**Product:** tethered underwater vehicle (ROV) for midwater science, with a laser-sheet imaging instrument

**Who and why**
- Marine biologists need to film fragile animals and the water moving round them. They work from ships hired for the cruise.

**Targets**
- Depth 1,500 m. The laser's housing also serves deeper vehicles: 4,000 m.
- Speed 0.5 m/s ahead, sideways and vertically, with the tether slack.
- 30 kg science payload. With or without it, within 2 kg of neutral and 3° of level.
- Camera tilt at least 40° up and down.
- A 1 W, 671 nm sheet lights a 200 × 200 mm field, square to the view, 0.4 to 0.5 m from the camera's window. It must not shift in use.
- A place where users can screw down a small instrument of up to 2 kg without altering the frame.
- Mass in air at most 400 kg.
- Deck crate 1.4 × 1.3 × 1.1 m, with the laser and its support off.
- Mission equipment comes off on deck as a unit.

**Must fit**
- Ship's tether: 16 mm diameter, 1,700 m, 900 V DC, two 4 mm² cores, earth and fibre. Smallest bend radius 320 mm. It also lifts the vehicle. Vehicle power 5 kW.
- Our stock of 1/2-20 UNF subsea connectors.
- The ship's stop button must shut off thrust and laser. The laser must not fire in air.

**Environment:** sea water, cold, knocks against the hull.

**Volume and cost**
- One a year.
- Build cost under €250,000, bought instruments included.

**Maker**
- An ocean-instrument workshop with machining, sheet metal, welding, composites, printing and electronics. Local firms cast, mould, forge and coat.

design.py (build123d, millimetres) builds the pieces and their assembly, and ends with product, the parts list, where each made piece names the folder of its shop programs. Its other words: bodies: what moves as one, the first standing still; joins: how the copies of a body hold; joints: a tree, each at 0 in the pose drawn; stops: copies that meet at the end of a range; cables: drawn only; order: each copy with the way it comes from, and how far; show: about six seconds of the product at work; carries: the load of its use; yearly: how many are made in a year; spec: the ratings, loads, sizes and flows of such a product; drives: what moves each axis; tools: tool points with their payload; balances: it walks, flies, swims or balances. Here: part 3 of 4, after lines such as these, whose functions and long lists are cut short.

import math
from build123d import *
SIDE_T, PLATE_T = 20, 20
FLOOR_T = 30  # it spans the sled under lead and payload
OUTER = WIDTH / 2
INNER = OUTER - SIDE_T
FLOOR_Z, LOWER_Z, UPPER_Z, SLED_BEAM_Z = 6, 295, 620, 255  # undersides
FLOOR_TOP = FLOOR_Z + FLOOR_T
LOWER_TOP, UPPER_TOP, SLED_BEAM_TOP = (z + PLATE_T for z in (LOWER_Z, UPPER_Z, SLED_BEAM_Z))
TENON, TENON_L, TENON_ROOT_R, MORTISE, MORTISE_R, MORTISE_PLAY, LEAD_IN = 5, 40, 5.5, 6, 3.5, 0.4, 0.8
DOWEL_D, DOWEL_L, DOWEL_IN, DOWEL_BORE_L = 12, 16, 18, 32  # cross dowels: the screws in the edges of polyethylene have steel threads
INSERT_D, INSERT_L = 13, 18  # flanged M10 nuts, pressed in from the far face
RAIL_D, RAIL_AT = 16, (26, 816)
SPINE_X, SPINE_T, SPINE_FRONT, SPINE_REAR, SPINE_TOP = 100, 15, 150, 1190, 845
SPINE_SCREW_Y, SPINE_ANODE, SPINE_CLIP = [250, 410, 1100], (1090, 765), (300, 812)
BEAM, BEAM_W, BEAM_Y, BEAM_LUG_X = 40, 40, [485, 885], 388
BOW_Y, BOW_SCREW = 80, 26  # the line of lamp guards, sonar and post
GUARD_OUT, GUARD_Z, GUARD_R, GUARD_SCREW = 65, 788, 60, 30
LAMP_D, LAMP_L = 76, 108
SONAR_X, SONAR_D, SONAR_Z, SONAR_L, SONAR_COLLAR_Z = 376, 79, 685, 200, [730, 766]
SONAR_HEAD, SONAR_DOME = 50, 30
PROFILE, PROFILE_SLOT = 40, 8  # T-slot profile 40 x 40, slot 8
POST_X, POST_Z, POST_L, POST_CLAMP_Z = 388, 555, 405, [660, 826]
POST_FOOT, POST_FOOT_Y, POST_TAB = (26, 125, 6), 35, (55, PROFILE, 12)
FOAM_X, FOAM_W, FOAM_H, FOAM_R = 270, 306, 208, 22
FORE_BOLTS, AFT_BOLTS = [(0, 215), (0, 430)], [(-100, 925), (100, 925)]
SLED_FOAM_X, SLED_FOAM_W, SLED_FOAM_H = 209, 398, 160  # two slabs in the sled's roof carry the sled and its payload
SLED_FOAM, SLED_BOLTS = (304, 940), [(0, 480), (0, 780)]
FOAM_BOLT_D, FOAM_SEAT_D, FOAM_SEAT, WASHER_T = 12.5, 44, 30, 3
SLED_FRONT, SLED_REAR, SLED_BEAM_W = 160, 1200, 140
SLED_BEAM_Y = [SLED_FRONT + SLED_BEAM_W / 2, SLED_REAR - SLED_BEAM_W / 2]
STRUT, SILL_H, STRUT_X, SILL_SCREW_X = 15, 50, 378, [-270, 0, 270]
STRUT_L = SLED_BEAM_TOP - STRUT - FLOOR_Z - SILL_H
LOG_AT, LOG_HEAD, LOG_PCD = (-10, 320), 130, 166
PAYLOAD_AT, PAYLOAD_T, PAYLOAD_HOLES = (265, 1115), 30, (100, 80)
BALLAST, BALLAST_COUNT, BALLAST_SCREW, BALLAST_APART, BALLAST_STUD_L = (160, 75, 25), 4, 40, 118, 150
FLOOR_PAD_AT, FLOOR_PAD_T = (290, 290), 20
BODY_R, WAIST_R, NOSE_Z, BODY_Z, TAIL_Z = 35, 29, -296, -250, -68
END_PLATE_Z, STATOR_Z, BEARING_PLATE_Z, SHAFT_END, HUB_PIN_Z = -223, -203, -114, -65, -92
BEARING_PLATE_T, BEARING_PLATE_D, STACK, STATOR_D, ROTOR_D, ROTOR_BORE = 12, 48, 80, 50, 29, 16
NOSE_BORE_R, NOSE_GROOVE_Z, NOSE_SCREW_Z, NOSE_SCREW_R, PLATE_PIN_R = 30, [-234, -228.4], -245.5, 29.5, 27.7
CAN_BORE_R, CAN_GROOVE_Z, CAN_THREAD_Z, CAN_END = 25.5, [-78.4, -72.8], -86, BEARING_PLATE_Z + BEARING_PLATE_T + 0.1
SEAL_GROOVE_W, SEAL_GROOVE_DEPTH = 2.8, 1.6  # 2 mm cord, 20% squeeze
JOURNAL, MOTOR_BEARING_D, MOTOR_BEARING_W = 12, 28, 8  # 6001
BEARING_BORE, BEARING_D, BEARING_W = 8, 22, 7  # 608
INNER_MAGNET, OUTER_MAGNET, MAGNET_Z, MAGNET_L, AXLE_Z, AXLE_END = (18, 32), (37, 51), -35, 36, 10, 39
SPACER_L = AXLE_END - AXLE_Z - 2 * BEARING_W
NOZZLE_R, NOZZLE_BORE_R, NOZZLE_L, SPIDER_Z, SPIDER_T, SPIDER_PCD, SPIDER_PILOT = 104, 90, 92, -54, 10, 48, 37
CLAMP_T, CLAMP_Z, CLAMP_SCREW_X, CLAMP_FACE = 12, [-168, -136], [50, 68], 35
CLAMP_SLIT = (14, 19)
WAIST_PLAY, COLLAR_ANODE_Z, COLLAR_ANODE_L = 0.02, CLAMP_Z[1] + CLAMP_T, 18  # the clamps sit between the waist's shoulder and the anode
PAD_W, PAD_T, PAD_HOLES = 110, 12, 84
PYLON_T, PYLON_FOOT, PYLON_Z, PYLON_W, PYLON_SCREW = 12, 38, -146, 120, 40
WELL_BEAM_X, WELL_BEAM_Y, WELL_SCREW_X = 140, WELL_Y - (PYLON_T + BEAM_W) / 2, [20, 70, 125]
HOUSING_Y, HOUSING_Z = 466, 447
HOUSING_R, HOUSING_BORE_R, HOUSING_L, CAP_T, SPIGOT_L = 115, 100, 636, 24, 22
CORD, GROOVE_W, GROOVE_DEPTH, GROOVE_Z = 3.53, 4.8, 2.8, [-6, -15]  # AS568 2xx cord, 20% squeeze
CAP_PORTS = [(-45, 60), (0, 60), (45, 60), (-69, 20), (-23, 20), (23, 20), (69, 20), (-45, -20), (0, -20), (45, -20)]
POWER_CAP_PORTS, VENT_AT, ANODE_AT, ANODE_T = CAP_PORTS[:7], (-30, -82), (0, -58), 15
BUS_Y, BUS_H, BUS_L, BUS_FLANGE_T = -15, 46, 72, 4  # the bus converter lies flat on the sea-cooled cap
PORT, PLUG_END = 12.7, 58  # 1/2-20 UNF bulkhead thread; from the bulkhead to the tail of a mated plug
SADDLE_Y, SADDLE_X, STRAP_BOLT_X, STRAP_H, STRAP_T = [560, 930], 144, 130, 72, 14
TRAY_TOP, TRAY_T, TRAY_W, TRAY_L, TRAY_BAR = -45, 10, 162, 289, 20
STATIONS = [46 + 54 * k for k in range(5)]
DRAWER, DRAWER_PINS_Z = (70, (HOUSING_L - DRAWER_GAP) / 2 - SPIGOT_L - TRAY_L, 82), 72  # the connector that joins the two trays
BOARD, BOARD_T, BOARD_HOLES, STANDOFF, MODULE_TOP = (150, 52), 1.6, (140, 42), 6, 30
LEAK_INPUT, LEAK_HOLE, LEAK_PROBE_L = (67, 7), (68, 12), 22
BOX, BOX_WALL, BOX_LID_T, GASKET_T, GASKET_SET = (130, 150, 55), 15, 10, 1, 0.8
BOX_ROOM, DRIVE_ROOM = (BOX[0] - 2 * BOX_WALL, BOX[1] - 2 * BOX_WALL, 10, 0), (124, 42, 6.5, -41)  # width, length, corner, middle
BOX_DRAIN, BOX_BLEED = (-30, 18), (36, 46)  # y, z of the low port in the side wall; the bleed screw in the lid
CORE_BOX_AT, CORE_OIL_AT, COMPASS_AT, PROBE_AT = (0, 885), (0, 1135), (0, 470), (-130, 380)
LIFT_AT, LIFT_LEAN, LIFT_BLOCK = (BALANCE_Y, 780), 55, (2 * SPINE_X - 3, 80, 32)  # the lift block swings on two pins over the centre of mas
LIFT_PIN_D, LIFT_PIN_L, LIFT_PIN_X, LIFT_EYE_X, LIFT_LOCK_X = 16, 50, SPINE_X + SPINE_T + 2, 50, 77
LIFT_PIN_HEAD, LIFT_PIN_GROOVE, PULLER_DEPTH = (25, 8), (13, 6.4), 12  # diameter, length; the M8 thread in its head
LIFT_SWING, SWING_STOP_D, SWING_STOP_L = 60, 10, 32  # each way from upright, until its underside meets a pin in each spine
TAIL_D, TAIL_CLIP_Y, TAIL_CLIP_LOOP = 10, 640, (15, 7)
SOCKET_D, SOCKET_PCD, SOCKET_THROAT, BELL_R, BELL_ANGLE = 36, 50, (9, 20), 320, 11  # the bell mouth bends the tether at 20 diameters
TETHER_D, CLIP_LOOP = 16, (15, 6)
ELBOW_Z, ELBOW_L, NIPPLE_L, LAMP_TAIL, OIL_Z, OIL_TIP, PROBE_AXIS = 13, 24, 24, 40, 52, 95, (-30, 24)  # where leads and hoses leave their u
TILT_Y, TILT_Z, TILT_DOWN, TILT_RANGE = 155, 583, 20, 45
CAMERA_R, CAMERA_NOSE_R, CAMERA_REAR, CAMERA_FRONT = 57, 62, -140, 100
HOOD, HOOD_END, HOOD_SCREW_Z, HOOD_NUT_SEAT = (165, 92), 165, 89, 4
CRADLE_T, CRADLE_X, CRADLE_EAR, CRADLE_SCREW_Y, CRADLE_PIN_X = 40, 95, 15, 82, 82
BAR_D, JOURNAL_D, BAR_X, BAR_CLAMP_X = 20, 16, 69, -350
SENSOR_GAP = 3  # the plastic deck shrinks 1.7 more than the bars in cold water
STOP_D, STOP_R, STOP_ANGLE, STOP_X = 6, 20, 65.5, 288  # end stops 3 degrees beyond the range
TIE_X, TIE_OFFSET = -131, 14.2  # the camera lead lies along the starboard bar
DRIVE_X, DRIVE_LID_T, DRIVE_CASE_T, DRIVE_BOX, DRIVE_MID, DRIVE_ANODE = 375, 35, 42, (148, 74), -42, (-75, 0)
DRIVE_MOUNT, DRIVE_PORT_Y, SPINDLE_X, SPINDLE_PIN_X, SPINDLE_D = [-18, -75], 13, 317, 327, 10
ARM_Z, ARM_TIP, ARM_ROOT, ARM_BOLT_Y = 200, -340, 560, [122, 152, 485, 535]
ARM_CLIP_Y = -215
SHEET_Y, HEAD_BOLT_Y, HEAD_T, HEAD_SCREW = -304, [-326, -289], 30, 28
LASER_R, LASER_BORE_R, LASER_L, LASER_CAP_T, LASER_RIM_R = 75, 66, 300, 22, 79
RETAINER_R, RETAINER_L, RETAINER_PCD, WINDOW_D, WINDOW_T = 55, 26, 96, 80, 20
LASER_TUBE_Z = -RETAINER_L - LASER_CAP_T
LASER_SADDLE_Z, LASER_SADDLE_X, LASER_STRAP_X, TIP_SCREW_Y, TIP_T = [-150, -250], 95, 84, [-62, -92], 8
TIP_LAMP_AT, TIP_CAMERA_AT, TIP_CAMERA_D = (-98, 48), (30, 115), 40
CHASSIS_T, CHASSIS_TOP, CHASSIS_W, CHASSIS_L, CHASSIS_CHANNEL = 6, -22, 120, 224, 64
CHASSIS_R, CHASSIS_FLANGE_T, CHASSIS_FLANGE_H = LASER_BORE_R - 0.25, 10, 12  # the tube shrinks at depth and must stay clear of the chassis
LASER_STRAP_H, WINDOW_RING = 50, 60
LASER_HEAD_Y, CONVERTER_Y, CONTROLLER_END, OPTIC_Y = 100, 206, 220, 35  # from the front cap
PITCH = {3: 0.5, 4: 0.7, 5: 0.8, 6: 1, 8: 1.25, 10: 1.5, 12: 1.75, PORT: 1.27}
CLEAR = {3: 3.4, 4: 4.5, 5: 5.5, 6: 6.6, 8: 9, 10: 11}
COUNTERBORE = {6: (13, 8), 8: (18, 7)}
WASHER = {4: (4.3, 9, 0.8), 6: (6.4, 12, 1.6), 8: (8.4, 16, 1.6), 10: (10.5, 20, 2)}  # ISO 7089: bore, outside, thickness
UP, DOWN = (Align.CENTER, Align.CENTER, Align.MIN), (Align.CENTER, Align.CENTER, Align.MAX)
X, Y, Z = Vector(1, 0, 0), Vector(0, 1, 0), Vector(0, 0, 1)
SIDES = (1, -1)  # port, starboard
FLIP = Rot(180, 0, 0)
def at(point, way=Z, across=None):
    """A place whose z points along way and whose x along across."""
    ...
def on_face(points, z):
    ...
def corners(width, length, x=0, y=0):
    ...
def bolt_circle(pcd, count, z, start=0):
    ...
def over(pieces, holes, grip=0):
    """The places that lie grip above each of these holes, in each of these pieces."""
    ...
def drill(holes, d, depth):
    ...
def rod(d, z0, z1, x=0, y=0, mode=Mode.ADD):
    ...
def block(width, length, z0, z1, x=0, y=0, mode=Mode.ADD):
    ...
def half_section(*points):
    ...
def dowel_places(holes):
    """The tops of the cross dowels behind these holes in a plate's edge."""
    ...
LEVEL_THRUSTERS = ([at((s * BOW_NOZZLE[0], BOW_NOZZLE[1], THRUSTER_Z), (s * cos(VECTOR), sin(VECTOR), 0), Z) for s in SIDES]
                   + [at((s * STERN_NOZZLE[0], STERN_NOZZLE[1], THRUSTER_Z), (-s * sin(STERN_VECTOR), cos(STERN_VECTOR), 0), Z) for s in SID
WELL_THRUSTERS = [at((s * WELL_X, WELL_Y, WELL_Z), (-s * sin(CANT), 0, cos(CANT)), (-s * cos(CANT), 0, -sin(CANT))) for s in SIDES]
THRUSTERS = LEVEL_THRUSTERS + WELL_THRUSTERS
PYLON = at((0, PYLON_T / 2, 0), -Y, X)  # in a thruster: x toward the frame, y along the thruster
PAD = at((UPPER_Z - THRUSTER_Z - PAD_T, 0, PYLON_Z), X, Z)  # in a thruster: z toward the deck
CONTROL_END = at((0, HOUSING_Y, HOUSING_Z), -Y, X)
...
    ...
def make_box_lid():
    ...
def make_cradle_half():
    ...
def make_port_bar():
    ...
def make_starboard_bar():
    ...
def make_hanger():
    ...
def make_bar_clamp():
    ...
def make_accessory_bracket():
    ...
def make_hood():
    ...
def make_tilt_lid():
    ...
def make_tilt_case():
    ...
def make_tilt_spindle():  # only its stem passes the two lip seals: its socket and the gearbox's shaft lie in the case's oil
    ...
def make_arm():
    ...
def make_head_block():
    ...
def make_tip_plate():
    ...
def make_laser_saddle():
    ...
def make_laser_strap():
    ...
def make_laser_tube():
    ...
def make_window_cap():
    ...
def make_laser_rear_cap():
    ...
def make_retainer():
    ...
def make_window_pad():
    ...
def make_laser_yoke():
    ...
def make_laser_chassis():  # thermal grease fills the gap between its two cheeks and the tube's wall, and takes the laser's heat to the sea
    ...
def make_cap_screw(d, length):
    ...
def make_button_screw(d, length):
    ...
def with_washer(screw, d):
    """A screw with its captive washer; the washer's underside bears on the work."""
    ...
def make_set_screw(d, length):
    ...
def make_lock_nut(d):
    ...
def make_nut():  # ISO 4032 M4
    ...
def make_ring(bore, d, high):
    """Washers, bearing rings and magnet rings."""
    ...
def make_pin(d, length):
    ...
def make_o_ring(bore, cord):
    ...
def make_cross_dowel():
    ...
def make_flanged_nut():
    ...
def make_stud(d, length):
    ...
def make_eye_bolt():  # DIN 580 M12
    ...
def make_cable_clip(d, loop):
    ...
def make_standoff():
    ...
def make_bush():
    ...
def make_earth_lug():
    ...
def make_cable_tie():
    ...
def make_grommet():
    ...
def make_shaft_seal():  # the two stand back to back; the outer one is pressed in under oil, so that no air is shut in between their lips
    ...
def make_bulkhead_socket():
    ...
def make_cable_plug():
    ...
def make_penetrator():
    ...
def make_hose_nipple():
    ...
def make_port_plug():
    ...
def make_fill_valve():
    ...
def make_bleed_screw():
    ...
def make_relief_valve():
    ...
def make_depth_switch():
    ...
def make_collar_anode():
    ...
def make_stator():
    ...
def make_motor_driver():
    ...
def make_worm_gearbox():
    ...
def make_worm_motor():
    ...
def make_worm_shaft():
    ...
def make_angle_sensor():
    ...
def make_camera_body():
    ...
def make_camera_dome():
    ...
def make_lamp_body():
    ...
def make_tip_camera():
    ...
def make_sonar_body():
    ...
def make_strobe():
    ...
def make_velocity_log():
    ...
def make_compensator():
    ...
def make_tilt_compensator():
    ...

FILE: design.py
def make_compass():
    with BuildPart() as compass:
        with BuildSketch():
            SlotOverall(120, 30)
        extrude(amount=10)
        rod(70, 0, 45)
        drill(on_face(SENSOR_FEET, 10), CLEAR[6], 10)
    return compass.part


def make_water_probe():
    with BuildPart() as probe:
        with Locations(at((0, *PROBE_AXIS), X)):
            Cylinder(17, 130)
            Cylinder(9, 170)
        for x, _ in PROBE_FEET:  # its two lined clamps
            with Locations(at((x, *PROBE_AXIS), X)):
                Cylinder(20, 16)
            block(16, 44, 0, 10, x=x, y=-12)
        drill(on_face(PROBE_FEET, 10), CLEAR[6], 10)
    return probe.part


def make_ballast():
    return slab(*BALLAST, corner=10)


def make_module():
    with BuildPart() as module:
        block(*BOARD, 0, 3)
        block(126, 48, 3, MODULE_TOP)
        drill(on_face(corners(*BOARD_HOLES), 3), CLEAR[3], 3)
    return module.part


def make_bus_converter():
    with BuildPart() as converter:
        block(BOARD[0], BUS_H, -SPIGOT_L - BUS_FLANGE_T, -SPIGOT_L, y=BUS_Y)
        block(126, BUS_H, -SPIGOT_L - BUS_L, -SPIGOT_L, y=BUS_Y)
        drill(over([Pos()], BUS_HOLES, BUS_FLANGE_T), CLEAR[4], BUS_FLANGE_T)
    return converter.part


def make_drawer_connector():
    width, thick, high = DRAWER
    with BuildPart() as half:
        block(width, thick, -TRAY_T, high, y=TRAY_L + thick / 2)
        drill(over([Pos()], DRAWER_HOLES, thick), CLEAR[3], thick)
        drill(over([Pos()], DRAWER_HOLES, thick), 6.2, thick - 2.5)
    return half.part


def make_laser_head():
    with BuildPart() as head:
        block(62, 170, 0, 4, y=LASER_HEAD_Y)
        block(42, 170, 4, 44, y=LASER_HEAD_Y)
        with Locations(at((0, LASER_HEAD_Y, -CHASSIS_TOP), -Y)):
            Cylinder(9, LASER_HEAD_Y + OPTIC_Y, align=UP)
        drill(on_face(LASER_HEAD_SCREWS, 4), CLEAR[4], 4)
    return head.part


def make_laser_controller():
    with BuildPart() as controller:
        block(62, 218, -CHASSIS_T - 28, -CHASSIS_T, y=CONTROLLER_END - 218 / 2)
        drill(on_face(LASER_HEAD_SCREWS + CONVERTER_SCREWS, -CHASSIS_T), 4, 11)
    return controller.part


def make_laser_converter():
    with BuildPart() as converter:
        block(62, 36, 0, 4, y=CONVERTER_Y)
        block(42, 36, 4, 18, y=CONVERTER_Y)
        drill(on_face(CONVERTER_SCREWS, 4), CLEAR[4], 4)
    return converter.part


def make_bend_restrictor():
    (mouth, z), r, bore = BELL_MOUTH, SOCKET_D / 2, TETHER_D / 2 + 0.5
    with BuildPart() as boot:
        revolve(half_section((r, z - 25), (r + 5, z - 25), (r + 5, z + 5), (11, z + 90), (bore, z + 90), (bore, z + 30), (mouth, z), (r, z)), Axis.Z)
    return boot.part


# ---- Where every copy stands
def each(frames, *spots):
    return over(frames, spots or [Pos()])


LOWER, UPPER, FLOOR = [Pos(0, 0, LOWER_Z)], [Pos(0, 0, UPPER_Z)], [Pos(0, 0, FLOOR_Z)]
SIDE_PLATES = [Plane.YZ.offset(x).location for x in (INNER, -OUTER)]
SLED_BEAMS = [Pos(0, y, SLED_BEAM_Z) * Rot(0, 0, turn) for y, turn in zip(SLED_BEAM_Y, (0, 180))]
SLED_ENDS = [Pos(0, y, FLOOR_Z) for y in (SLED_FRONT - STRUT / 2, SLED_REAR + STRUT / 2)]
STRUTS = each(SLED_ENDS, *[Pos(s * STRUT_X, 0, SILL_H) for s in SIDES])
SPINES = [Plane.YZ.offset(x).location for x in (SPINE_X, -SPINE_X - SPINE_T)]
CROSS_BEAMS, PILLARS = [at((0, y, UPPER_Z), -Y, X) for y in BEAM_Y], on_face(PILLARS_AT, LOWER_TOP)
WELL_BEAM, COVER = Pos(0, WELL_BEAM_Y, UPPER_Z), Pos(0, 0, SPINE_TOP)
CORE_FOAMS, SLED_FOAMS = [Pos(s * FOAM_X, 0, UPPER_TOP) for s in SIDES], [Pos(s * SLED_FOAM_X, 0, LOWER_Z) * Rot(0, 180, 0) for s in SIDES]
CORE_FOAM_SEATS = each(CORE_FOAMS, *on_face(FORE_BOLTS + AFT_BOLTS, FOAM_H - FOAM_SEAT))
SLED_FOAM_SEATS = each(SLED_FOAMS, *on_face(SLED_BOLTS, SLED_FOAM_H - FOAM_SEAT))
FOAM_NUTS = each(on_face(FOAM_BOLTS_AT, UPPER_Z), FLIP) + on_face(SLED_FOAM_BOLTS_AT, LOWER_TOP)
LIFT_BUSHES = [at((s * SPINE_X, *LIFT_AT), -s * X) for s in SIDES]
SLED_UNDER = each(on_face(SLED_BOLTS_AT, SLED_BEAM_Z), FLIP)
GUARDS = [at((s * (OUTER + GUARD_OUT), BOW_Y, GUARD_Z), -Y, s * X) for s in SIDES]
LAMPS = each(GUARDS, Pos(0, 0, -12)) + [LASER * Pos(*TIP_LAMP_AT, -RETAINER_L)]
SONAR, POST = Pos(SONAR_X, BOW_Y, SONAR_Z), Pos(-POST_X, BOW_Y, POST_Z)
COLLARS, POST_CLAMPS = [Pos(SONAR_X, BOW_Y, z) for z in SONAR_COLLAR_Z], [Pos(-POST_X, BOW_Y, z) for z in POST_CLAMP_Z]
RAIL = at((0, *RAIL_AT), X)
CLIPS = [at((-SPINE_X, *SPINE_CLIP), X, -Z), at((-OUTER - PROFILE / 2, ARM_CLIP_Y, ARM_Z - PROFILE / 2), -Z, Y)]
CLAMPS = each(THRUSTERS, *[Pos(0, 0, z) for z in CLAMP_Z])
MOTOR_BEARINGS = each(THRUSTERS, Pos(0, 0, END_PLATE_Z + BEARING_PLATE_T - MOTOR_BEARING_W), Pos(0, 0, BEARING_PLATE_Z))
WET_BEARINGS = each(THRUSTERS, Pos(0, 0, AXLE_Z), Pos(0, 0, AXLE_END - BEARING_W))

ELBOWS = each(LEVEL_THRUSTERS, at((0, 0, NOSE_Z), -Z, X)) + each(WELL_THRUSTERS, at((0, 0, NOSE_Z), -Z, -X))
SADDLES = [at((0, y, HOUSING_Z), -Y, X) for y in SADDLE_Y]
CAPS = [POWER_END, CONTROL_END]
TRAYS = each(CAPS, TRAY)
POWER_SLOTS, CONTROL_SLOTS = ([tray * Pos(0, y, 0) for y in STATIONS] for tray in TRAYS)
CONVERTER, REGULATOR, MONITOR, *FUSES = POWER_SLOTS
SWITCHES, LAMP_SWITCHES, COMPUTER, NETWORK, MULTIPLEXER = CONTROL_SLOTS
BOARD_SLOTS, MODULE_SLOTS = [*FUSES, SWITCHES, LAMP_SWITCHES], [REGULATOR, MONITOR, COMPUTER, NETWORK, MULTIPLEXER]
POWER_PORTS, CONTROL_PORTS = over([POWER_END], on_face(POWER_CAP_PORTS, CAP_T)), over([CONTROL_END], on_face(CAP_PORTS, CAP_T))
CORE_BOX_PORTS, SLED_BOX_PORTS = (over([box], BOX_PORTS) for box in BOXES)
CRADLES = [CAMERA, CAMERA * Rot(0, 0, 180)]
BARS = [CAMERA * at((0, 0, 0), s * X, Y) for s in SIDES]
PADS, EARTHS = each(LEVEL_THRUSTERS, PAD), [POWER_END * EARTH_HOLE]
TILT_PORTS = over([DRIVE], DRIVE_PORTS)
LASER_FRONT = LASER * Pos(0, 0, LASER_TUBE_Z)
LASER_REAR = LASER_FRONT * Pos(0, 0, -LASER_L) * Rot(0, 180, 0)
LASER_SADDLES = [LASER * Pos(0, 0, z) for z in LASER_SADDLE_Z]
YOKE = LASER * Pos(0, 0, -RETAINER_L)
SOCKETS = POWER_PORTS + CONTROL_PORTS + CORE_BOX_PORTS[:3] + SLED_BOX_PORTS[:5] + [TILT_PORTS[1], LASER_REAR * LASER_PORT]
LOG, COMPASS, PROBE = Pos(*LOG_AT, FLOOR_TOP), Pos(*COMPASS_AT, UPPER_TOP), Pos(*PROBE_AT, LOWER_TOP)
BALLASTS, STACK_TOPS = each(STACKS, *[Pos(0, 0, k * BALLAST[2]) for k in range(BALLAST_COUNT)]), over(STACKS, on_face(SLAB_HOLES, BALLAST_COUNT * BALLAST[2]))
ANODES = each(CAPS, Pos(*ANODE_AT, CAP_T)) + each(SLED_BEAMS, FLIP) + [at((s * SPINE_X, *SPINE_ANODE), -s * X) for s in SIDES] + [DRIVE * Pos(*DRIVE_ANODE, DRIVE_LID_T)]
COLLAR_ANODES = each(THRUSTERS, Pos(0, 0, COLLAR_ANODE_Z) * Rot(0, 0, 180))
SUNK_GRIP = PLATE_T - COUNTERBORE[8][1]
ARM_INSIDE = [at((-INNER, y, ARM_Z), X) for y in ARM_BOLT_Y]

CAP, BUTTON, SET = "ISO4762", "ISO7380", "ISO4026"
SCREWS = {  # all A4 stainless, set with thread-locking compound where they go into metal: standard, thread, length, places
    "Floor screw": (BUTTON, 8, 45, over(FLOOR, FLOOR_EDGE, SIDE_T)),
    "Sill screw": (BUTTON, 8, 40, over(FLOOR, FLOOR_ENDS, STRUT)),
    "Sled beam screw": (BUTTON, 8, 45, over(SLED_BEAMS, SLED_BEAM_EDGE, SIDE_T)),
    "Deck screw": (BUTTON, 8, 50, over(LOWER, LOWER_EDGE, SIDE_T) + over(UPPER, UPPER_EDGE, SIDE_T)),
    "Rail screw": (BUTTON, 8, 45, each([RAIL], *[at((0, 0, s * OUTER), s * Z) for s in SIDES])),
    "Strut screw": (BUTTON, 6, 65, over(STRUTS, [FLIP], SILL_H)),
    "Lintel screw": (BUTTON, 6, 30, each(STRUTS, Pos(0, 0, STRUT_L + STRUT))),
    "Sled bolt": (CAP, 10, 80, on_face(SLED_BOLTS_AT, LOWER_TOP + WASHER_T)),
    "Foam bolt": (CAP, 10, 200, each(CORE_FOAM_SEATS, Pos(0, 0, WASHER_T))),
    "Sled foam bolt": (CAP, 10, 150, each(SLED_FOAM_SEATS, Pos(0, 0, WASHER_T))),
    "Payload screw": (BUTTON, 10, 60, over([PAYLOAD], on_face(SLAB_HOLES, PAYLOAD_T))),
    "Floor pad screw": (BUTTON, 10, 50, over([FLOOR_PAD], on_face(SLAB_HOLES, FLOOR_PAD_T))),
    "Lintel tie screw": (BUTTON, 6, 25, over(SLED_BEAMS, LINTEL_TIES, STRUT)),
    "Log screw": (CAP, 6, 60, each([LOG], *bolt_circle(LOG_PCD, 4, 45, 45))),
    "Foot screw": (CAP, 6, 25, over(COMPENSATORS, on_face(OIL_FEET, 10)) + over([COMPASS], on_face(SENSOR_FEET, 10)) + over([PROBE], on_face(PROBE_FEET, 10))),
    "Box screw": (CAP, 6, 35, over(BOXES[:1], BOX_UNDER, PLATE_T)),
    "Sled box screw": (BUTTON, 6, 45, over(BOXES[1:], BOX_UNDER, FLOOR_T)),
    "Compensator screw": (CAP, 6, 20, over([TILT_COMPENSATOR], on_face(TILT_OIL_FEET, 10))),
    "Cover screw": (BUTTON, 6, 25, over([COVER], COVER_HOLES)),
    "Post tab screw": (BUTTON, 6, 55, over([POST], [POST_TAB_ROOT], PROFILE)),
    "Tail clip screw": (BUTTON, 6, 20, [TAIL_CLIP * Pos(0, 0, 1.5)]),
    "Box lid screw": (CAP, 4, 20, over(BOXES, on_face(BOX_SCREWS, BOX[2] + BOX_LID_T))),
    "Spine screw": (CAP, 8, 40, [at((s * SPINE_MID, y, UPPER_Z), -Z) for s in SIDES for y in SPINE_SCREW_Y]),
    "Beam bolt": (CAP, 8, 80, [at((s * SPINE_MID, y, UPPER_Z - BEAM), -Z) for y in BEAM_BOLT_Y for s in SIDES]),
    "Beam end screw": (BUTTON, 8, 40, over(CROSS_BEAMS, BEAM_ENDS, SIDE_T - MORTISE)),
    "Pillar screw": (CAP, 8, 60, on_face(PILLARS_AT, UPPER_Z)),
    "Pillar foot screw": (BUTTON, 8, 35, over(PILLARS, [FLIP], SUNK_GRIP)),
    "Lift set screw": (SET, 6, 10, over([LIFT], LIFT_LOCKS, 10 - (LIFT_BLOCK[2] - LIFT_PIN_GROOVE[0]) / 2)),
    "Tether socket screw": (CAP, 5, 20, over([LIFT], LIFT_UNDER, 10)),
    "Gusset foot screw": (CAP, 6, 35, over(GUSSETS, GUSSET_FOOT, PLATE_T)),
    "Gusset side screw": (BUTTON, 6, 35, over(GUSSETS, GUSSET_SIDE, SIDE_T)),
    "Guard screw": (BUTTON, 6, 45, over(GUARDS, GUARD_ROOT, SIDE_T)),
    "Lamp set screw": (SET, 8, 20, each(GUARDS, at((LAMP_D / 2 + 20, 0, 0), X))),
    "Collar screw": (BUTTON, 6, 35, over(COLLARS, COLLAR_ROOT, SIDE_T) + over(POST_CLAMPS, POST_CLAMP_ROOT, SIDE_T)),
    "Pinch screw": (CAP, 5, 25, each(COLLARS, COLLAR_PINCH) + [at((BAR_CLAMP_X, TILT_Y, TILT_Z), X, Y) * BAR_PINCH]),
    "Post bolt": (CAP, 6, 70, each(POST_CLAMPS, POST_CLAMP_BOLT)),
    "Post foot screw": (BUTTON, 8, 20, over([POST], [FLIP], POST_FOOT[2])),
    "Spine clip screw": (BUTTON, 6, 12, each(CLIPS[:1], Pos(0, 0, 1.5))),
    "Arm clip screw": (BUTTON, 6, 30, each(CLIPS[1:], Pos(0, 0, 1.5))),
    "Driver screw": (CAP, 3, 8, over(THRUSTERS, DRIVER_HOLES, 3)),
    "Nose set screw": (SET, 4, 5, over(THRUSTERS, NOSE_SCREWS, NOSE_SCREW_R + 5 - BODY_R)),
    "Anode set screw": (SET, 5, 6, each(COLLAR_ANODES, at((BODY_R - WAIST_PLAY, 0, COLLAR_ANODE_L / 2), X))),  # its point bites through the coat
    "Nozzle screw": (CAP, 4, 16, over(THRUSTERS, SPIDER_HOLES, SPIDER_T)),
    "Axle screw": (CAP, 4, 8, each(THRUSTERS, Pos(0, 0, AXLE_END + 1))),
    "Thruster clamp screw": (CAP, 6, 40, over(CLAMPS, CLAMP_HOLES)),
    "Pylon screw": (CAP, 6, 20, over(each(LEVEL_THRUSTERS, PYLON), PYLON_TOP, PAD_T - COUNTERBORE[6][1])),
    "Pad screw": (BUTTON, 8, 25, over(PADS, PAD_TOP, SUNK_GRIP)),
    "Earth screw": (CAP, 4, 8, each(EARTHS, Pos(0, 0, 1.3))),
    "Well screw": (CAP, 8, 30, over([WELL_BEAM], WELL_BEAM_FACE, PYLON_T)),
    "Saddle screw": (BUTTON, 8, 40, over(SADDLES, SADDLE_FOOT, SUNK_GRIP)),
    "Strap bolt": (CAP, 8, 100, over(SADDLES, SADDLE_TOP, STRAP_H + 1)),
    "Cap screw": (CAP, 5, 35, over(CAPS, bolt_circle(HOUSING_R + HOUSING_BORE_R, 6, CAP_T))),
    "Anode screw": (CAP, 6, 25, each(ANODES, Pos(0, 0, ANODE_T))),
    "Tray bar screw": (CAP, 5, 30, over(CAPS, CAP_INSIDE, TRAY_BAR)),
    "Tray screw": (CAP, 5, 20, over(TRAYS, on_face(TRAY_ROOT, 0))),
    "Converter screw": (CAP, 4, 12, over([POWER_END], BUS_HOLES, BUS_FLANGE_T)),
    "Drawer screw": (CAP, 3, 10, over(TRAYS, DRAWER_HOLES, 2.5)),
    "Board screw": (CAP, 3, 6, over(BOARD_SLOTS, on_face(corners(*BOARD_HOLES), STANDOFF + BOARD_T))),
    "Module screw": (CAP, 3, 8, over(MODULE_SLOTS, on_face(corners(*BOARD_HOLES), 3))),
    "Cradle screw": (CAP, 6, 30, over(CRADLES, CRADLE_CLEAR)),
    "Bracket screw": (CAP, 4, 30, over(CRADLES[1:], BRACKET_HOLES, PLATE_T)),
    "Hood set screw": (SET, 4, 8, over([CAMERA], HOOD_SCREWS)),
    "Hanger screw": (CAP, 6, 30, over(HANGERS, HANGER_TOP, PLATE_T - COUNTERBORE[6][1]) + over([DRIVE], DRIVE_TOP, PLATE_T - COUNTERBORE[6][1])),
    "Sensor screw": (CAP, 4, 12, over(HANGERS[1:], on_face(SENSOR_HOLES, PLATE_T + 3))),
    "Spindle set screw": (SET, 4, 6, [BARS[0] * SPINDLE_SCREW]),
    "Gearbox screw": (CAP, 4, 40, over([DRIVE], on_face(GEARBOX_SCREWS, DRIVE_LID_T + 0.8))),
    "Tilt case screw": (CAP, 4, 45, over([DRIVE], on_face(DRIVE_SCREWS, DRIVE_LID_T))),
    "Arm bolt": (BUTTON, 8, 75, [at((-OUTER - PROFILE, y, ARM_Z), -X) for y in ARM_BOLT_Y + HEAD_BOLT_Y]),
    "Tip screw": (BUTTON, 8, 35, over([HEAD], HEAD_FRONT, TIP_T) + over(LASER_SADDLES, LASER_SADDLE_SIDE, TIP_T)),
    "Laser strap screw": (CAP, 8, 80, over(LASER_SADDLES, LASER_SADDLE_TOP, LASER_STRAP_H + 1)),
    "Yoke screw": (CAP, 4, 50, over([YOKE], bolt_circle(LASER_R + LASER_BORE_R, 6, PLATE_T))),
    "Yoke set screw": (SET, 6, 12, over([YOKE], YOKE_SCREWS)),
    "Laser cap screw": (CAP, 4, 35, over([LASER_REAR], bolt_circle(LASER_R + LASER_BORE_R, 6, CAP_T))),
    "Retainer screw": (CAP, 4, 35, over([LASER], bolt_circle(RETAINER_PCD, 6, 0, 30))),
    "Chassis screw": (CAP, 4, 20, over([LASER_FRONT], LASER_CAP_INSIDE, CHASSIS_FLANGE_T)),
    "Laser head screw": (CAP, 4, 16, over([CHASSIS], on_face(LASER_HEAD_SCREWS + CONVERTER_SCREWS, 4))),
}
WASHED = ["Deck screw", "Rail screw", "Spine screw", "Gusset side screw", "Guard screw", "Collar screw", "Strap bolt", "Laser strap screw", "Box screw",
          "Hanger screw", "Box lid screw", "Nozzle screw", "Yoke screw", "Post bolt", "Arm bolt", "Beam end screw", "Pillar foot screw", "Pad screw", "Saddle screw", "Gusset foot screw",
          "Floor pad screw", "Sled box screw", "Cover screw", "Post tab screw"]  # with captive washers: their heads would sink into plastic or a slot
PLACED = {}  # the places of each piece's copies, for the order of assembly


def copies(name, piece, places):
    PLACED[name] = places
    return [place * piece for place in places]


def screws(name):
    standard, d, length, places = SCREWS[name]
    screw = {CAP: make_cap_screw, BUTTON: make_button_screw, SET: make_set_screw}[standard](d, length)
    return copies(name, with_washer(screw, d) if name in WASHED else screw, places)


if __name__ == "__main__":
    assembly = Compound(children=[
        *copies("Sled floor", make_sled_floor(), FLOOR),  # Sled floor
        *copies("Floor dowel", make_cross_dowel(), over(FLOOR, dowel_places(FLOOR_EDGE + FLOOR_ENDS))),  # Floor dowel
        *copies("Floor nut", make_flanged_nut(), each(on_face(FLOOR_NUTS_AT, FLOOR_Z), FLIP)),  # Floor nut
        *copies("Sled side", make_sled_side(), SIDE_PLATES[:1]),  # Sled side
        *copies("Starboard sled side", make_starboard_sled_side(), SIDE_PLATES[1:]),  # Starboard sled side
        *copies("Sled beam", make_sled_beam(), SLED_BEAMS),  # Sled beam
        *copies("Sled spacer", make_sled_spacer(), on_face(SLED_BOLTS_AT, SLED_BEAM_TOP)),  # Sled spacer
        *copies("Sill", make_sill(), each(SLED_ENDS, at((0, 0, 0), -Y, X))),  # Sill
        *copies("Sled strut", make_sled_strut(), STRUTS),  # Sled strut
        *copies("Lintel", make_lintel(), each(SLED_ENDS, Pos(0, 0, SILL_H + STRUT_L))),  # Lintel
        *copies("Sled foam", make_sled_foam(), SLED_FOAMS),  # Sled foam
        *copies("Core side", make_core_side(), SIDE_PLATES[:1]),  # Core side
        *copies("Starboard core side", make_starboard_core_side(), SIDE_PLATES[1:]),  # Starboard core side
        *copies("Lower deck", make_lower_deck(), LOWER),  # Lower deck
        *copies("Upper deck", make_upper_deck(), UPPER),  # Upper deck
        *copies("Lower dowel", make_cross_dowel(), over(LOWER, dowel_places(LOWER_EDGE))),  # Lower dowel
        *copies("Upper dowel", make_cross_dowel(), over(UPPER, dowel_places(UPPER_EDGE))),  # Upper dowel
        *copies("Spine", make_spine(), SPINES),  # Spine
        *copies("Top cover", make_top_cover(), [COVER]),  # Top cover
        *copies("Cross beam", make_cross_beam(), CROSS_BEAMS),  # Cross beam
        *copies("Pillar", make_pillar(), PILLARS),  # Pillar
        *copies("Rail", make_rail(), [RAIL]),  # Rail
        *copies("Stern gusset", make_stern_gusset(), GUSSETS),  # Stern gusset
        *copies("Fore foam", make_fore_foam(), CORE_FOAMS[:1]),  # Fore foam
        *copies("Aft foam", make_aft_foam(), CORE_FOAMS[:1]),  # Aft foam
        *copies("Starboard fore foam", make_starboard_fore_foam(), CORE_FOAMS[1:]),  # Starboard fore foam
        *copies("Starboard aft foam", make_starboard_aft_foam(), CORE_FOAMS[1:]),  # Starboard aft foam
        *copies("Lamp guard", make_lamp_guard(), GUARDS),  # Lamp guard
        *copies("Sonar collar", make_sonar_collar(), COLLARS),  # Sonar collar
        *copies("Post", make_post(), [POST]),  # Post
        *copies("Post foot", make_post_foot(), [POST]),  # Post foot
        *copies("Post tab", make_post_tab(), [POST]),  # Post tab
        *copies("Post clamp", make_post_clamp(), POST_CLAMPS),  # Post clamp
        *copies("Lift block", make_lift_block(), [LIFT]),  # Lift block
        *copies("Lift bush", make_bush(), LIFT_BUSHES),  # Lift bush
        *copies("Lift pin", make_lift_pin(), [at((s * LIFT_PIN_X, *LIFT_AT), s * X) for s in SIDES]),  # Lift pin
        *copies("Swing stop", make_ring(5.5, SWING_STOP_D, SWING_STOP_L), [at((s * (SPINE_X + SPINE_T), *SWING_STOP_AT), -s * X) for s in SIDES]),  # Swing stop
        *copies("Tail clip", make_cable_clip(TAIL_D, TAIL_CLIP_LOOP), [TAIL_CLIP]),  # Tail clip
        *copies("Lifting eye", make_eye_bolt(), over([LIFT], LIFT_EYES)),  # Lifting eye
        *copies("Tether socket", make_tether_socket(), [LIFT]),  # Tether socket
        *copies("Potting", make_potting(), [LIFT]),  # Potting
        *copies("Bend restrictor", make_bend_restrictor(), [LIFT]),  # Bend restrictor
        *copies("Motor housing", make_motor_housing(), THRUSTERS),  # Motor housing
        *copies("Thruster nose", make_thruster_nose(), THRUSTERS),  # Thruster nose
        *copies("Motor end plate", make_motor_end_plate(), THRUSTERS),  # Motor end plate
        *copies("End plate pin", make_pin(2, 8), each(THRUSTERS, Pos(-PLATE_PIN_R, 0, END_PLATE_Z + BEARING_PLATE_T - 4))),  # End plate pin
        *copies("Bearing plate", make_bearing_plate(), THRUSTERS),  # Bearing plate
        *copies("Motor shaft", make_motor_shaft(), THRUSTERS),  # Motor shaft
        *copies("Coupling hub", make_coupling_hub(), THRUSTERS),  # Coupling hub
        *copies("Hub pin", make_ring(2, 4, 2 * JOURNAL), each(THRUSTERS, at((-JOURNAL, 0, HUB_PIN_Z), X))),  # Hub pin
        *copies("Barrier can", make_barrier_can(), THRUSTERS),  # Barrier can
        *copies("Collar anode", make_collar_anode(), COLLAR_ANODES),  # Collar anode
        *copies("Nozzle", make_nozzle(), THRUSTERS),  # Nozzle
        *copies("Right propeller", make_right_propeller(), THRUSTERS[0::2]),  # Right propeller
        *copies("Left propeller", make_left_propeller(), THRUSTERS[1::2]),  # Left propeller
        *copies("Thruster clamp", make_thruster_clamp(), CLAMPS),  # Thruster clamp
        *copies("Level pylon", make_level_pylon(), each(LEVEL_THRUSTERS, PYLON)),  # Level pylon
        *copies("Pylon pad", make_pylon_pad(), PADS),  # Pylon pad
        *copies("Clamp spacer", make_ring(6.4, 12, CLAMP_SLIT[1] - CLAMP_SLIT[0]), each(CLAMPS, at((CLAMP_SCREW_X[1], CLAMP_SLIT[0], CLAMP_T / 2), Y, X))),  # Clamp spacer
        *copies("Well pylon", make_well_pylon(), each(WELL_THRUSTERS, PYLON)),  # Well pylon
        *copies("Well beam", make_well_beam(), [WELL_BEAM]),  # Well beam
        *copies("Stator", make_stator(), each(THRUSTERS, Pos(0, 0, STATOR_Z))),  # Stator
        *copies("Rotor", make_ring(ROTOR_BORE, ROTOR_D, STACK + 4), each(THRUSTERS, Pos(0, 0, STATOR_Z - 2))),  # Rotor
        *copies("Motor driver", make_motor_driver(), each(THRUSTERS, Pos(0, 0, END_PLATE_Z))),  # Motor driver
        *copies("Motor bearing inner", make_ring(JOURNAL, 17.5, MOTOR_BEARING_W), MOTOR_BEARINGS),  # Motor bearing inner
        *copies("Motor bearing outer", make_ring(17.6, MOTOR_BEARING_D, MOTOR_BEARING_W), MOTOR_BEARINGS),  # Motor bearing outer
        *copies("Inner magnet", make_ring(*INNER_MAGNET, MAGNET_L), each(THRUSTERS, Pos(0, 0, MAGNET_Z))),  # Inner magnet
        *copies("Outer magnet", make_ring(*OUTER_MAGNET, MAGNET_L), each(THRUSTERS, Pos(0, 0, MAGNET_Z))),  # Outer magnet
        *copies("Wet bearing inner", make_ring(BEARING_BORE, 12.5, BEARING_W), WET_BEARINGS),  # Wet bearing inner
        *copies("Wet bearing outer", make_ring(12.6, BEARING_D, BEARING_W), WET_BEARINGS),  # Wet bearing outer
        *copies("Bearing spacer", make_ring(8.1, 11, SPACER_L), each(THRUSTERS, Pos(0, 0, AXLE_Z + BEARING_W))),  # Bearing spacer
        *copies("Axle washer", make_ring(4.3, 12, 1), each(THRUSTERS, Pos(0, 0, AXLE_END))),  # Axle washer
        *copies("Nose O-ring", make_o_ring(2 * (NOSE_BORE_R - SEAL_GROOVE_DEPTH), 2), each(THRUSTERS, *[Pos(0, 0, z) for z in NOSE_GROOVE_Z])),  # Nose O-ring
        *copies("Can O-ring", make_o_ring(2 * (CAN_BORE_R - SEAL_GROOVE_DEPTH), 2), each(THRUSTERS, *[Pos(0, 0, z) for z in CAN_GROOVE_Z])),  # Can O-ring
        *copies("Penetrator", make_penetrator(), ELBOWS),  # Penetrator
        *copies("Housing tube", make_housing_tube(), [CONTROL_END]),  # Housing tube
        *copies("Connector cap", make_connector_cap(), [CONTROL_END]),  # Connector cap
        *copies("Power cap", make_power_cap(), [POWER_END]),  # Power cap
        *copies("Relief valve", make_relief_valve(), [POWER_END * Pos(*VENT_AT, CAP_T), LASER_REAR * LASER_VENT]),  # Relief valve
        *copies("Cap O-ring", make_o_ring(2 * (HOUSING_BORE_R - GROOVE_DEPTH), CORD), each(CAPS, *[Pos(0, 0, z) for z in GROOVE_Z])),  # Cap O-ring
        *copies("Anode", make_ring(CLEAR[6], 50, ANODE_T), ANODES),  # Anode
        *copies("Tray", make_tray(), TRAYS),  # Tray
        *copies("Tray bar", make_tray_bar(), TRAYS),  # Tray bar

        *copies("Leak probe", make_pin(12, LEAK_PROBE_L), each(TRAYS[1:], at((0, TRAY_BAR / 2, -TRAY_T - TRAY_BAR), -Z))),  # Leak probe
        *copies("Earth lug", make_earth_lug(), EARTHS),  # Earth lug
        *copies("Earth lock washer", make_ring(4.3, 8, 0.5), each(EARTHS, Pos(0, 0, 0.8))),  # Earth lock washer
        *copies("Grommet", make_grommet(), each(TRAYS[1:], Pos(*LEAK_HOLE))),  # Grommet
        *copies("Standoff", make_standoff(), over(BOARD_SLOTS, on_face(corners(*BOARD_HOLES), 0))),  # Standoff
        *copies("Fuse board", make_fuse_board(), each(BOARD_SLOTS[:2], Pos(0, 0, STANDOFF))),  # Fuse board
        *copies("Switch board", make_switch_board(), each(BOARD_SLOTS[2:], Pos(0, 0, STANDOFF))),  # Switch board
        *copies("Regulator", make_module(), [REGULATOR]),  # Regulator
        *copies("Bus converter", make_bus_converter(), [POWER_END]),  # Bus converter
        *copies("Drawer connector", make_drawer_connector(), TRAYS),  # Drawer connector
        *copies("Computer", make_module(), [COMPUTER]),  # Computer
        *copies("Network switch", make_module(), [NETWORK]),  # Network switch
        *copies("Fibre multiplexer", make_module(), [MULTIPLEXER]),  # Fibre multiplexer
        *copies("Insulation monitor", make_module(), [MONITOR]),  # Insulation monitor
        *copies("Housing saddle", make_housing_saddle(), SADDLES),  # Housing saddle
        *copies("Saddle dowel", make_cross_dowel(), over(SADDLES, dowel_places(SADDLE_TOP + SADDLE_FOOT))),  # Saddle dowel
        *copies("Housing strap", make_housing_strap(), SADDLES),  # Housing strap
        *copies("Junction box", make_junction_box(), BOXES),  # Junction box
        *copies("Box O-ring", make_face_o_ring(BOX_ROOM), each(BOXES, Pos(0, 0, BOX[2]))),  # Box O-ring
        *copies("Box lid", make_box_lid(), each(BOXES, Pos(0, 0, BOX[2]))),  # Box lid
        *copies("Compensator", make_compensator(), COMPENSATORS),  # Compensator
        *copies("Tilt compensator", make_tilt_compensator(), [TILT_COMPENSATOR]),  # Tilt compensator
        *copies("Bulkhead socket", make_bulkhead_socket(), SOCKETS),  # Bulkhead socket
        *copies("Cable plug", make_cable_plug(), SOCKETS),  # Cable plug
        *copies("Hose nipple", make_hose_nipple(), [CORE_BOX_PORTS[4], SLED_BOX_PORTS[5], TILT_PORTS[0]]),  # Hose nipple
        *copies("Port plug", make_port_plug(), CORE_BOX_PORTS[5:]),  # Port plug
        *copies("Fill valve", make_fill_valve(), [CORE_BOX_PORTS[3], SLED_BOX_PORTS[6], DRIVE * DRIVE_FILL]),  # Fill valve
        *copies("Bleed screw", make_bleed_screw(), each(BOXES, Pos(*BOX_BLEED, BOX[2] + BOX_LID_T)) + [DRIVE * DRIVE_BLEED]),  # Bleed screw
        *copies("Camera", make_camera_body(), [CAMERA]),  # Camera
        *copies("Camera ring", make_ring(2 * CAMERA_R, 2 * CAMERA_NOSE_R, 14), [CAMERA * Pos(0, 0, 56)]),  # Camera ring
        *copies("Camera dome", make_camera_dome(), [CAMERA * Pos(0, 0, CAMERA_FRONT)]),  # Camera dome
        *copies("Hood", make_hood(), [CAMERA]),  # Hood
        *copies("Hood nut", make_nut(), each(over([CAMERA], HOOD_SCREWS, -HOOD_NUT_SEAT), FLIP)),  # Hood nut
        *copies("Cradle half", make_cradle_half(), CRADLES),  # Cradle half
        *copies("Accessory bracket", make_accessory_bracket(), CRADLES[1:]),  # Accessory bracket
        *copies("Port bar", make_port_bar(), BARS[:1]),  # Port bar
        *copies("Starboard bar", make_starboard_bar(), BARS[1:]),  # Starboard bar
        *copies("Cradle pin", make_ring(3.6, 6, CRADLE_T), each(CRADLES, at((CRADLE_PIN_X, -CRADLE_T / 2, 0), Y))),  # Cradle pin
        *copies("Bar clamp", make_bar_clamp(), [at((BAR_CLAMP_X, TILT_Y, TILT_Z), X, Y)]),  # Bar clamp
        *copies("Cable tie", make_cable_tie(), [CAMERA * at((TIE_X, 0, 0), X, -Z)]),  # Cable tie
        *copies("Cable clip", make_cable_clip(8, CLIP_LOOP), CLIPS),  # Cable clip
        *copies("Hanger", make_hanger(), HANGERS),  # Hanger
        *copies("Bush", make_bush(), each(HANGERS, FLIP)),  # Bush
        *copies("Stop pin", make_ring(3, STOP_D, 32), [BARS[0] * STOP_ARM * Pos(0, 0, 15) * FLIP] + each(over(HANGERS[:1], on_face(STOP_HOLES, PLATE_T)), FLIP)),  # Stop pin
        *copies("Sensor magnet", make_pin(6, 3), [HANGERS[1] * Pos(0, 0, PLATE_T - SENSOR_GAP - 3)]),  # Sensor magnet
        *copies("Angle sensor", make_angle_sensor(), [HANGERS[1] * Pos(0, 0, PLATE_T)]),  # Angle sensor
        *copies("Tilt lid", make_tilt_lid(), [DRIVE]),  # Tilt lid
        *copies("Tilt O-ring", make_face_o_ring(DRIVE_ROOM), [DRIVE]),  # Tilt O-ring
        *copies("Tilt case", make_tilt_case(), [DRIVE]),  # Tilt case
        *copies("Tilt spindle", make_tilt_spindle(), BARS[:1]),  # Tilt spindle
        *copies("Spindle pin", make_ring(2, 4, JOURNAL_D), [BARS[0] * at((-JOURNAL_D / 2, 0, SPINDLE_PIN_X), X)]),  # Spindle pin
        *copies("Shaft seal", make_shaft_seal(), [DRIVE * Pos(0, 0, DRIVE_LID_T - 7) * turn for turn in (FLIP, Pos())]),  # Shaft seal
        *copies("Sealing washer", make_ring(4.3, 9, 0.8), over([DRIVE], on_face(GEARBOX_SCREWS, DRIVE_LID_T))),  # Sealing washer
        *copies("Tilt gearbox", make_worm_gearbox(), [DRIVE]),  # Tilt gearbox
        *copies("Tilt motor", make_worm_motor(), [DRIVE]),  # Tilt motor
        *copies("Tilt output shaft", make_worm_shaft(), [CAMERA * at((DRIVE_X, 0, 0), -X, Y)]),  # Tilt output shaft
        *copies("Lamp", make_lamp_body(), LAMPS),  # Lamp
        *copies("Lamp lens", make_pin(42, 4), each(LAMPS, Pos(0, 0, LAMP_L - 6))),  # Lamp lens
        *copies("Sonar", make_sonar_body(), [SONAR]),  # Sonar
        *copies("Sonar head", make_pin(SONAR_D, SONAR_HEAD - SONAR_DOME), [SONAR * Pos(0, 0, SONAR_L - SONAR_HEAD)]),  # Sonar head
        *copies("Sonar dome", make_pin(SONAR_D, SONAR_DOME), [SONAR * Pos(0, 0, SONAR_L - SONAR_DOME)]),  # Sonar dome
        *copies("Strobe", make_strobe(), [POST * Pos(0, 0, POST_L)]),  # Strobe
        *copies("Velocity log", make_velocity_log(), [LOG]),  # Velocity log
        *copies("Log cap", make_pin(76, 18), [LOG * Pos(0, 0, 100)]),  # Log cap
        *copies("Compass", make_compass(), [COMPASS]),  # Compass
        *copies("Water probe", make_water_probe(), [PROBE]),  # Water probe
        *copies("Ballast", make_ballast(), BALLASTS),  # Ballast
        *copies("Ballast stud", make_stud(10, BALLAST_STUD_L), over(STACKS, on_face(SLAB_HOLES, BALLAST_STUD_L - FLOOR_T))),  # Ballast stud
        *copies("Ballast washer", make_ring(10.5, 40, WASHER_T), STACK_TOPS),  # Ballast washer
        *copies("Ballast nut", make_lock_nut(10), each(STACK_TOPS, Pos(0, 0, WASHER_T))),  # Ballast nut
        *copies("Payload plate", make_payload_plate(), [PAYLOAD]),  # Payload plate
        *copies("Floor pad", make_floor_pad(), [FLOOR_PAD]),  # Floor pad
        *copies("Arm", make_arm(), [at((-OUTER - PROFILE / 2, ARM_TIP, ARM_Z), Y, X)]),  # Arm
        *copies("Head block", make_head_block(), [HEAD]),  # Head block
        *copies("Tip plate", make_tip_plate(), [TIP]),  # Tip plate
        *copies("Laser saddle", make_laser_saddle(), LASER_SADDLES),  # Laser saddle
        *copies("Laser dowel", make_cross_dowel(), over(LASER_SADDLES, dowel_places(LASER_SADDLE_TOP + LASER_SADDLE_SIDE))),  # Laser dowel
        *copies("Laser strap", make_laser_strap(), LASER_SADDLES),  # Laser strap
        *copies("Laser tube", make_laser_tube(), [LASER_FRONT]),  # Laser tube
        *copies("Window cap", make_window_cap(), [LASER_FRONT]),  # Window cap
        *copies("Laser rear cap", make_laser_rear_cap(), [LASER_REAR]),  # Laser rear cap
        *copies("Depth switch", make_depth_switch(), [LASER_REAR * LASER_SWITCH]),  # Depth switch
        *copies("Laser O-ring", make_o_ring(2 * (LASER_BORE_R - GROOVE_DEPTH), CORD), each([LASER_FRONT, LASER_REAR], *[Pos(0, 0, z) for z in GROOVE_Z])),  # Laser O-ring
        *copies("Window O-ring", make_o_ring(WINDOW_RING, CORD), [YOKE * Pos(0, 0, CORD / 2 - GROOVE_DEPTH)]),  # Window O-ring
        *copies("Window", make_pin(WINDOW_D, WINDOW_T), [YOKE]),  # Window
        *copies("Window pad", make_window_pad(), [YOKE * Pos(0, 0, WINDOW_T)]),  # Window pad
        *copies("Retainer", make_retainer(), [LASER]),  # Retainer
        *copies("Laser yoke", make_laser_yoke(), [YOKE]),  # Laser yoke
        *copies("Laser chassis", make_laser_chassis(), [CHASSIS]),  # Laser chassis
        *copies("Laser head", make_laser_head(), [CHASSIS]),  # Laser head
        *copies("Line optic", make_pin(18, 5), [CHASSIS * at((0, -OPTIC_Y, -CHASSIS_TOP), -Y)]),  # Line optic
        *copies("Laser controller", make_laser_controller(), [CHASSIS]),  # Laser controller
        *copies("Laser converter", make_laser_converter(), [CHASSIS]),  # Laser converter
        *copies("Tip camera", make_tip_camera(), [YOKE * Pos(*TIP_CAMERA_AT, PLATE_T / 2)]),  # Tip camera
        *copies("Tip camera lens", make_pin(24, 3), [YOKE * Pos(*TIP_CAMERA_AT, PLATE_T / 2 + 36)]),  # Tip camera lens
        *copies("Foam washer", make_ring(10.5, 40, WASHER_T), CORE_FOAM_SEATS + SLED_FOAM_SEATS),  # Foam washer
        *copies("Foam nut", make_flanged_nut(), FOAM_NUTS),  # Foam nut
        *copies("Sled washer", make_ring(10.5, 40, WASHER_T), on_face(SLED_BOLTS_AT, LOWER_TOP) + SLED_UNDER),  # Sled washer
        *copies("Sled nut", make_lock_nut(10), each(SLED_UNDER, Pos(0, 0, WASHER_T))),  # Sled nut
        *copies("Arm nut washer", make_ring(*WASHER[8]), ARM_INSIDE),  # Arm nut washer
        *copies("Arm nut", make_lock_nut(8), each(ARM_INSIDE, Pos(0, 0, 1.6))),  # Arm nut
        *screws("Floor screw"),  # Floor screw
        *screws("Sill screw"),  # Sill screw
        *screws("Sled beam screw"),  # Sled beam screw
        *screws("Deck screw"),  # Deck screw
        *screws("Rail screw"),  # Rail screw
        *screws("Strut screw"),  # Strut screw
        *screws("Lintel screw"),  # Lintel screw
        *screws("Sled bolt"),  # Sled bolt
        *screws("Foam bolt"),  # Foam bolt
        *screws("Sled foam bolt"),  # Sled foam bolt
        *screws("Payload screw"),  # Payload screw
        *screws("Floor pad screw"),  # Floor pad screw
        *screws("Lintel tie screw"),  # Lintel tie screw
        *screws("Log screw"),  # Log screw
        *screws("Foot screw"),  # Foot screw
        *screws("Box screw"),  # Box screw
        *screws("Sled box screw"),  # Sled box screw
        *screws("Compensator screw"),  # Compensator screw
        *screws("Cover screw"),  # Cover screw
        *screws("Post tab screw"),  # Post tab screw
        *screws("Tail clip screw"),  # Tail clip screw
        *screws("Box lid screw"),  # Box lid screw
        *screws("Spine screw"),  # Spine screw
        *screws("Beam bolt"),  # Beam bolt
        *screws("Beam end screw"),  # Beam end screw
        *screws("Pillar screw"),  # Pillar screw
        *screws("Pillar foot screw"),  # Pillar foot screw
        *screws("Lift set screw"),  # Lift set screw
        *screws("Tether socket screw"),  # Tether socket screw
        *screws("Gusset foot screw"),  # Gusset foot screw
        *screws("Gusset side screw"),  # Gusset side screw
        *screws("Guard screw"),  # Guard screw
        *screws("Lamp set screw"),  # Lamp set screw
        *screws("Collar screw"),  # Collar screw
        *screws("Pinch screw"),  # Pinch screw
        *screws("Post bolt"),  # Post bolt
        *screws("Post foot screw"),  # Post foot screw
        *screws("Spine clip screw"),  # Spine clip screw
        *screws("Arm clip screw"),  # Arm clip screw
        *screws("Driver screw"),  # Driver screw
        *screws("Nose set screw"),  # Nose set screw
        *screws("Anode set screw"),  # Anode set screw
        *screws("Nozzle screw"),  # Nozzle screw
        *screws("Axle screw"),  # Axle screw
        *screws("Thruster clamp screw"),  # Thruster clamp screw
        *screws("Pylon screw"),  # Pylon screw
        *screws("Pad screw"),  # Pad screw
        *screws("Earth screw"),  # Earth screw
        *screws("Well screw"),  # Well screw
        *screws("Saddle screw"),  # Saddle screw
        *screws("Strap bolt"),  # Strap bolt
        *screws("Cap screw"),  # Cap screw
        *screws("Anode screw"),  # Anode screw
        *screws("Tray bar screw"),  # Tray bar screw
        *screws("Tray screw"),  # Tray screw
        *screws("Converter screw"),  # Converter screw
        *screws("Drawer screw"),  # Drawer screw
        *screws("Board screw"),  # Board screw
        *screws("Module screw"),  # Module screw
        *screws("Cradle screw"),  # Cradle screw
        *screws("Bracket screw"),  # Bracket screw
        *screws("Hood set screw"),  # Hood set screw
        *screws("Hanger screw"),  # Hanger screw
        *screws("Sensor screw"),  # Sensor screw
        *screws("Spindle set screw"),  # Spindle set screw
        *screws("Gearbox screw"),  # Gearbox screw
        *screws("Tilt case screw"),  # Tilt case screw
        *screws("Arm bolt"),  # Arm bolt
        *screws("Tip screw"),  # Tip screw
        *screws("Laser strap screw"),  # Laser strap screw
        *screws("Yoke screw"),  # Yoke screw
        *screws("Yoke set screw"),  # Yoke set screw
        *screws("Laser cap screw"),  # Laser cap screw
        *screws("Retainer screw"),  # Retainer screw
        *screws("Chassis screw"),  # Chassis screw
        *screws("Laser head screw"),  # Laser head screw
    ])


# ---- Pieces
HDPE, ACETAL, ALLOY, STAINLESS = "HDPE", "acetal (POM)", "aluminium 6061-T6", "stainless steel 316"
TITANIUM = "titanium grade 5"  # the laser housing is rated for 4,000 m, the thrusters' cans for 1,500 m
FLOAT = "foam"
# Trim in sea water: 186 l of that foam weigh 72 kg, and the vehicle 354 kg. It displaces 347 l, is 1 kg light and lies level, with its buoyancy 55 above its mass.
FRAME_GREY, BLACK, BLACK_METAL, YELLOW, BRIGHT = "#333a43 plastic", "#15171a plastic", "#16181d paint", "#dcbf2c paint", "aluminium"
# The wide plates are polyethylene, which weighs nothing in water; aluminium carries the lift and the arm
MADE = [
    (HDPE, FRAME_GREY, ["Core side", "Starboard core side", "Upper deck", "Lower deck", "Lamp guard", "Top cover"]),
    (ALLOY, "#1f2a2e paint", ["Sled side", "Starboard sled side", "Sled beam"]),
    (HDPE, "#4d5a5a plastic", ["Floor pad"]),
    (HDPE, BLACK, ["Sled floor", "Housing saddle", "Housing strap", "Laser saddle", "Laser strap"]),
    (ACETAL, BLACK, ["Sled spacer", "Post clamp", "Junction box", "Hanger", "Laser yoke"]),
    (ALLOY, BRIGHT, ["Sill", "Sled strut", "Lintel", "Cross beam", "Well beam", "Pillar", "Post foot", "Post tab", "Rail", "Stern gusset", "Sonar collar", "Motor end plate", "Bearing plate",
                     "Tray", "Tray bar", "Port bar", "Starboard bar", "Laser chassis"]),
    (ALLOY, BLACK_METAL, ["Spine", "Motor housing", "Thruster nose", "Level pylon", "Well pylon", "Housing tube", "Connector cap", "Power cap", "Cradle half", "Tilt lid", "Tilt case", "Head block",
                          "Thruster clamp", "Pylon pad", "Bar clamp"]),
    (ALLOY, "#4d5a5a paint", ["Tip plate", "Accessory bracket", "Payload plate"]),
    ("aluminium 6063-T6", BRIGHT, ["Post", "Arm"]),
    (STAINLESS, "stainless steel", ["Lift block", "Lift pin", "Tether socket", "Motor shaft", "Coupling hub", "Tilt spindle"]),
    (TITANIUM, "titanium", ["Barrier can", "Retainer"]),
    (TITANIUM, BLACK_METAL, ["Laser tube", "Window cap", "Laser rear cap"]),
    (FLOAT, YELLOW, ["Fore foam", "Aft foam", "Starboard fore foam", "Starboard aft foam"]),
    (FLOAT, BLACK_METAL, ["Sled foam"]),
    ("PA12", "#4d6070 plastic", ["Nozzle"]),
    ("PA12", "#6e1a1c plastic", ["Right propeller", "Left propeller"]),
    ("PA12", BLACK, ["Hood"]),
    ("rubber NBR", "black rubber", ["Window pad"]),
    ("acrylic", "clear", ["Box lid"]),
    ("FR4", "green", ["Fuse board", "Switch board"]),
]


def thread(male, d, pitch, z0, z1, x=0, y=0):
    return {"male": male, "d": d, "pitch": pitch, "from": [x, y, z0], "to": [x, y, z1]}


def unit(name, material, finish, grams, *threads):
    return {"bought": name, "material": material, "finish": finish, "grams": grams, **({"threads": list(threads)} if threads else {})}


STEM = thread(True, PORT, PITCH[PORT], 0, -12)
MOTOR = "frameless brushless torque motor 50 x 80, 20 poles, 48 V 550 W, 2.5 N m at 2000 rpm, Hall sensors"
COUPLING = "permanent magnet coupling, sealed, 8 poles of 4 mm on steel rings, 32/18 and 51/37 x 36, 8 N m"
WET_BEARING = "full ceramic ball bearing 608, 8 x 22 x 7"
TILT_MOTOR = "worm gear motor 24 V 10 rpm, 3.5 N m, 58 x 40, shaft 8 mm, vented for running in oil at 200 bar"
HD_CAMERA = "subsea HD camera, 10x zoom, 60 frames/s, dome port, 24 V 12 W, 4000 m"
LAMP = "subsea LED lamp 24 V 60 W, 5000 lm, 6000 m"
SONAR_UNIT = "scanning sonar 675 kHz, 24 V 5 W, 3000 m"
LOG_UNIT = "Doppler velocity log 1200 kHz, 24 V 6 W, 3000 m"
SMALL_CAMERA = "subsea low-light camera 24 V 3 W, 4000 m"
pieces = {name: {"folder": name.lower().replace(" ", "_"), "material": material, "finish": finish} for material, finish, names in MADE for name in names}
pieces["Motor housing"]["threads"] = [thread(False, 50, 1.5, CAN_THREAD_Z + 1, -101)]
pieces["Barrier can"]["threads"] = [thread(True, 50, 1.5, CAN_END, CAN_THREAD_Z)]
for name, (standard, d, length, _) in SCREWS.items():
    pieces[name] = {"bought": f"{standard} M{d}x{length}", "material": STAINLESS, "finish": "stainless steel"}
    if name in WASHED:
        pieces[name] |= {"bought": f"{'socket cap' if standard == CAP else 'button head'} screw M{d} x {length} with captive washer, A4", "threads": [thread(True, d, PITCH[d], 0, WASHER[d][2] - length)]}
pieces |= {name: {"bought": size, "material": STAINLESS, "finish": "stainless steel"} for name, size in {
    "Ballast nut": "ISO7040 M10", "Sled nut": "ISO7040 M10", "Arm nut": "ISO7040 M8", "Hood nut": "ISO4032 M4",
    "Arm nut washer": "ISO7089 M8", "Ballast stud": "ROD M10x150", "End plate pin": "ISO2338 2x8"}.items()}
DOWEL_THREAD = {"male": False, "d": 8, "pitch": PITCH[8], "from": [DOWEL_D / 2, 0, -DOWEL_L / 2], "to": [-DOWEL_D / 2, 0, -DOWEL_L / 2]}
pieces |= {f"{plate} dowel": unit("cross dowel barrel nut M8, 12 x 16, slotted, A4", STAINLESS, "stainless steel", 10, DOWEL_THREAD) for plate in ("Floor", "Lower", "Upper", "Saddle", "Laser")}
pieces |= {name: unit("flanged press-in nut M10 for plastics, knurled, 13 x 18, A4", STAINLESS, "stainless steel", 15, thread(False, 10, 1.5, 2, -INSERT_L)) for name in ("Foam nut", "Floor nut")}
pieces |= {name: unit("penny washer M10, 40 x 3, A4", STAINLESS, "stainless steel", 28) for name in ("Foam washer", "Sled washer", "Ballast washer")}
# O-rings are named as they sit; they are sold as 56 x 2, 47 x 2 and AS568-264, -249 and -229
pieces |= {name: {"bought": f"ORING {size}", "material": "rubber NBR"} for name, size in {
    "Nose O-ring": "56.8x2", "Can O-ring": "47.8x2", "Cap O-ring": "194.4x3.53", "Laser O-ring": "126.4x3.53", "Window O-ring": "60x3.53"}.items()}
pieces |= {
    "Motor bearing inner": {"bought": "BEARING 6001"}, "Motor bearing outer": {"bought": "BEARING 6001"},
    "Sensor magnet": unit("disc magnet 6 x 3, N42, diametrically magnetised, epoxy-coated", "neodymium", BLACK, 0.6), "Sealing washer": {"bought": "NYLON M4"},
    "Axle washer": unit("large washer ISO7093 M4, 12 x 1, A4", STAINLESS, "stainless steel", 0.8),
    "Bearing spacer": unit(f"spacer ring 8 x 11 x {SPACER_L}, A4", STAINLESS, "stainless steel", 5.2),
    "Standoff": unit("nickel-plated board pillar M3, 6 high, 6 stud", "brass", "nickel", 1.4, thread(True, 3, 0.5, 0, -6), thread(False, 3, 0.5, STANDOFF, 0.8)),
    "Stator": unit(MOTOR, "laminated silicon steel", "copper", 720), "Rotor": unit(MOTOR, "steel ring with neodymium magnets", "nickel", 290),
    "Motor driver": unit("brushless motor driver module 48 V 25 A, Hall inputs, RS-485", "aluminium", "green", 45),
    "Inner magnet": unit(COUPLING, "steel ring with neodymium magnets", "nickel", 150), "Outer magnet": unit(COUPLING, "steel ring with neodymium magnets", "nickel", 265),
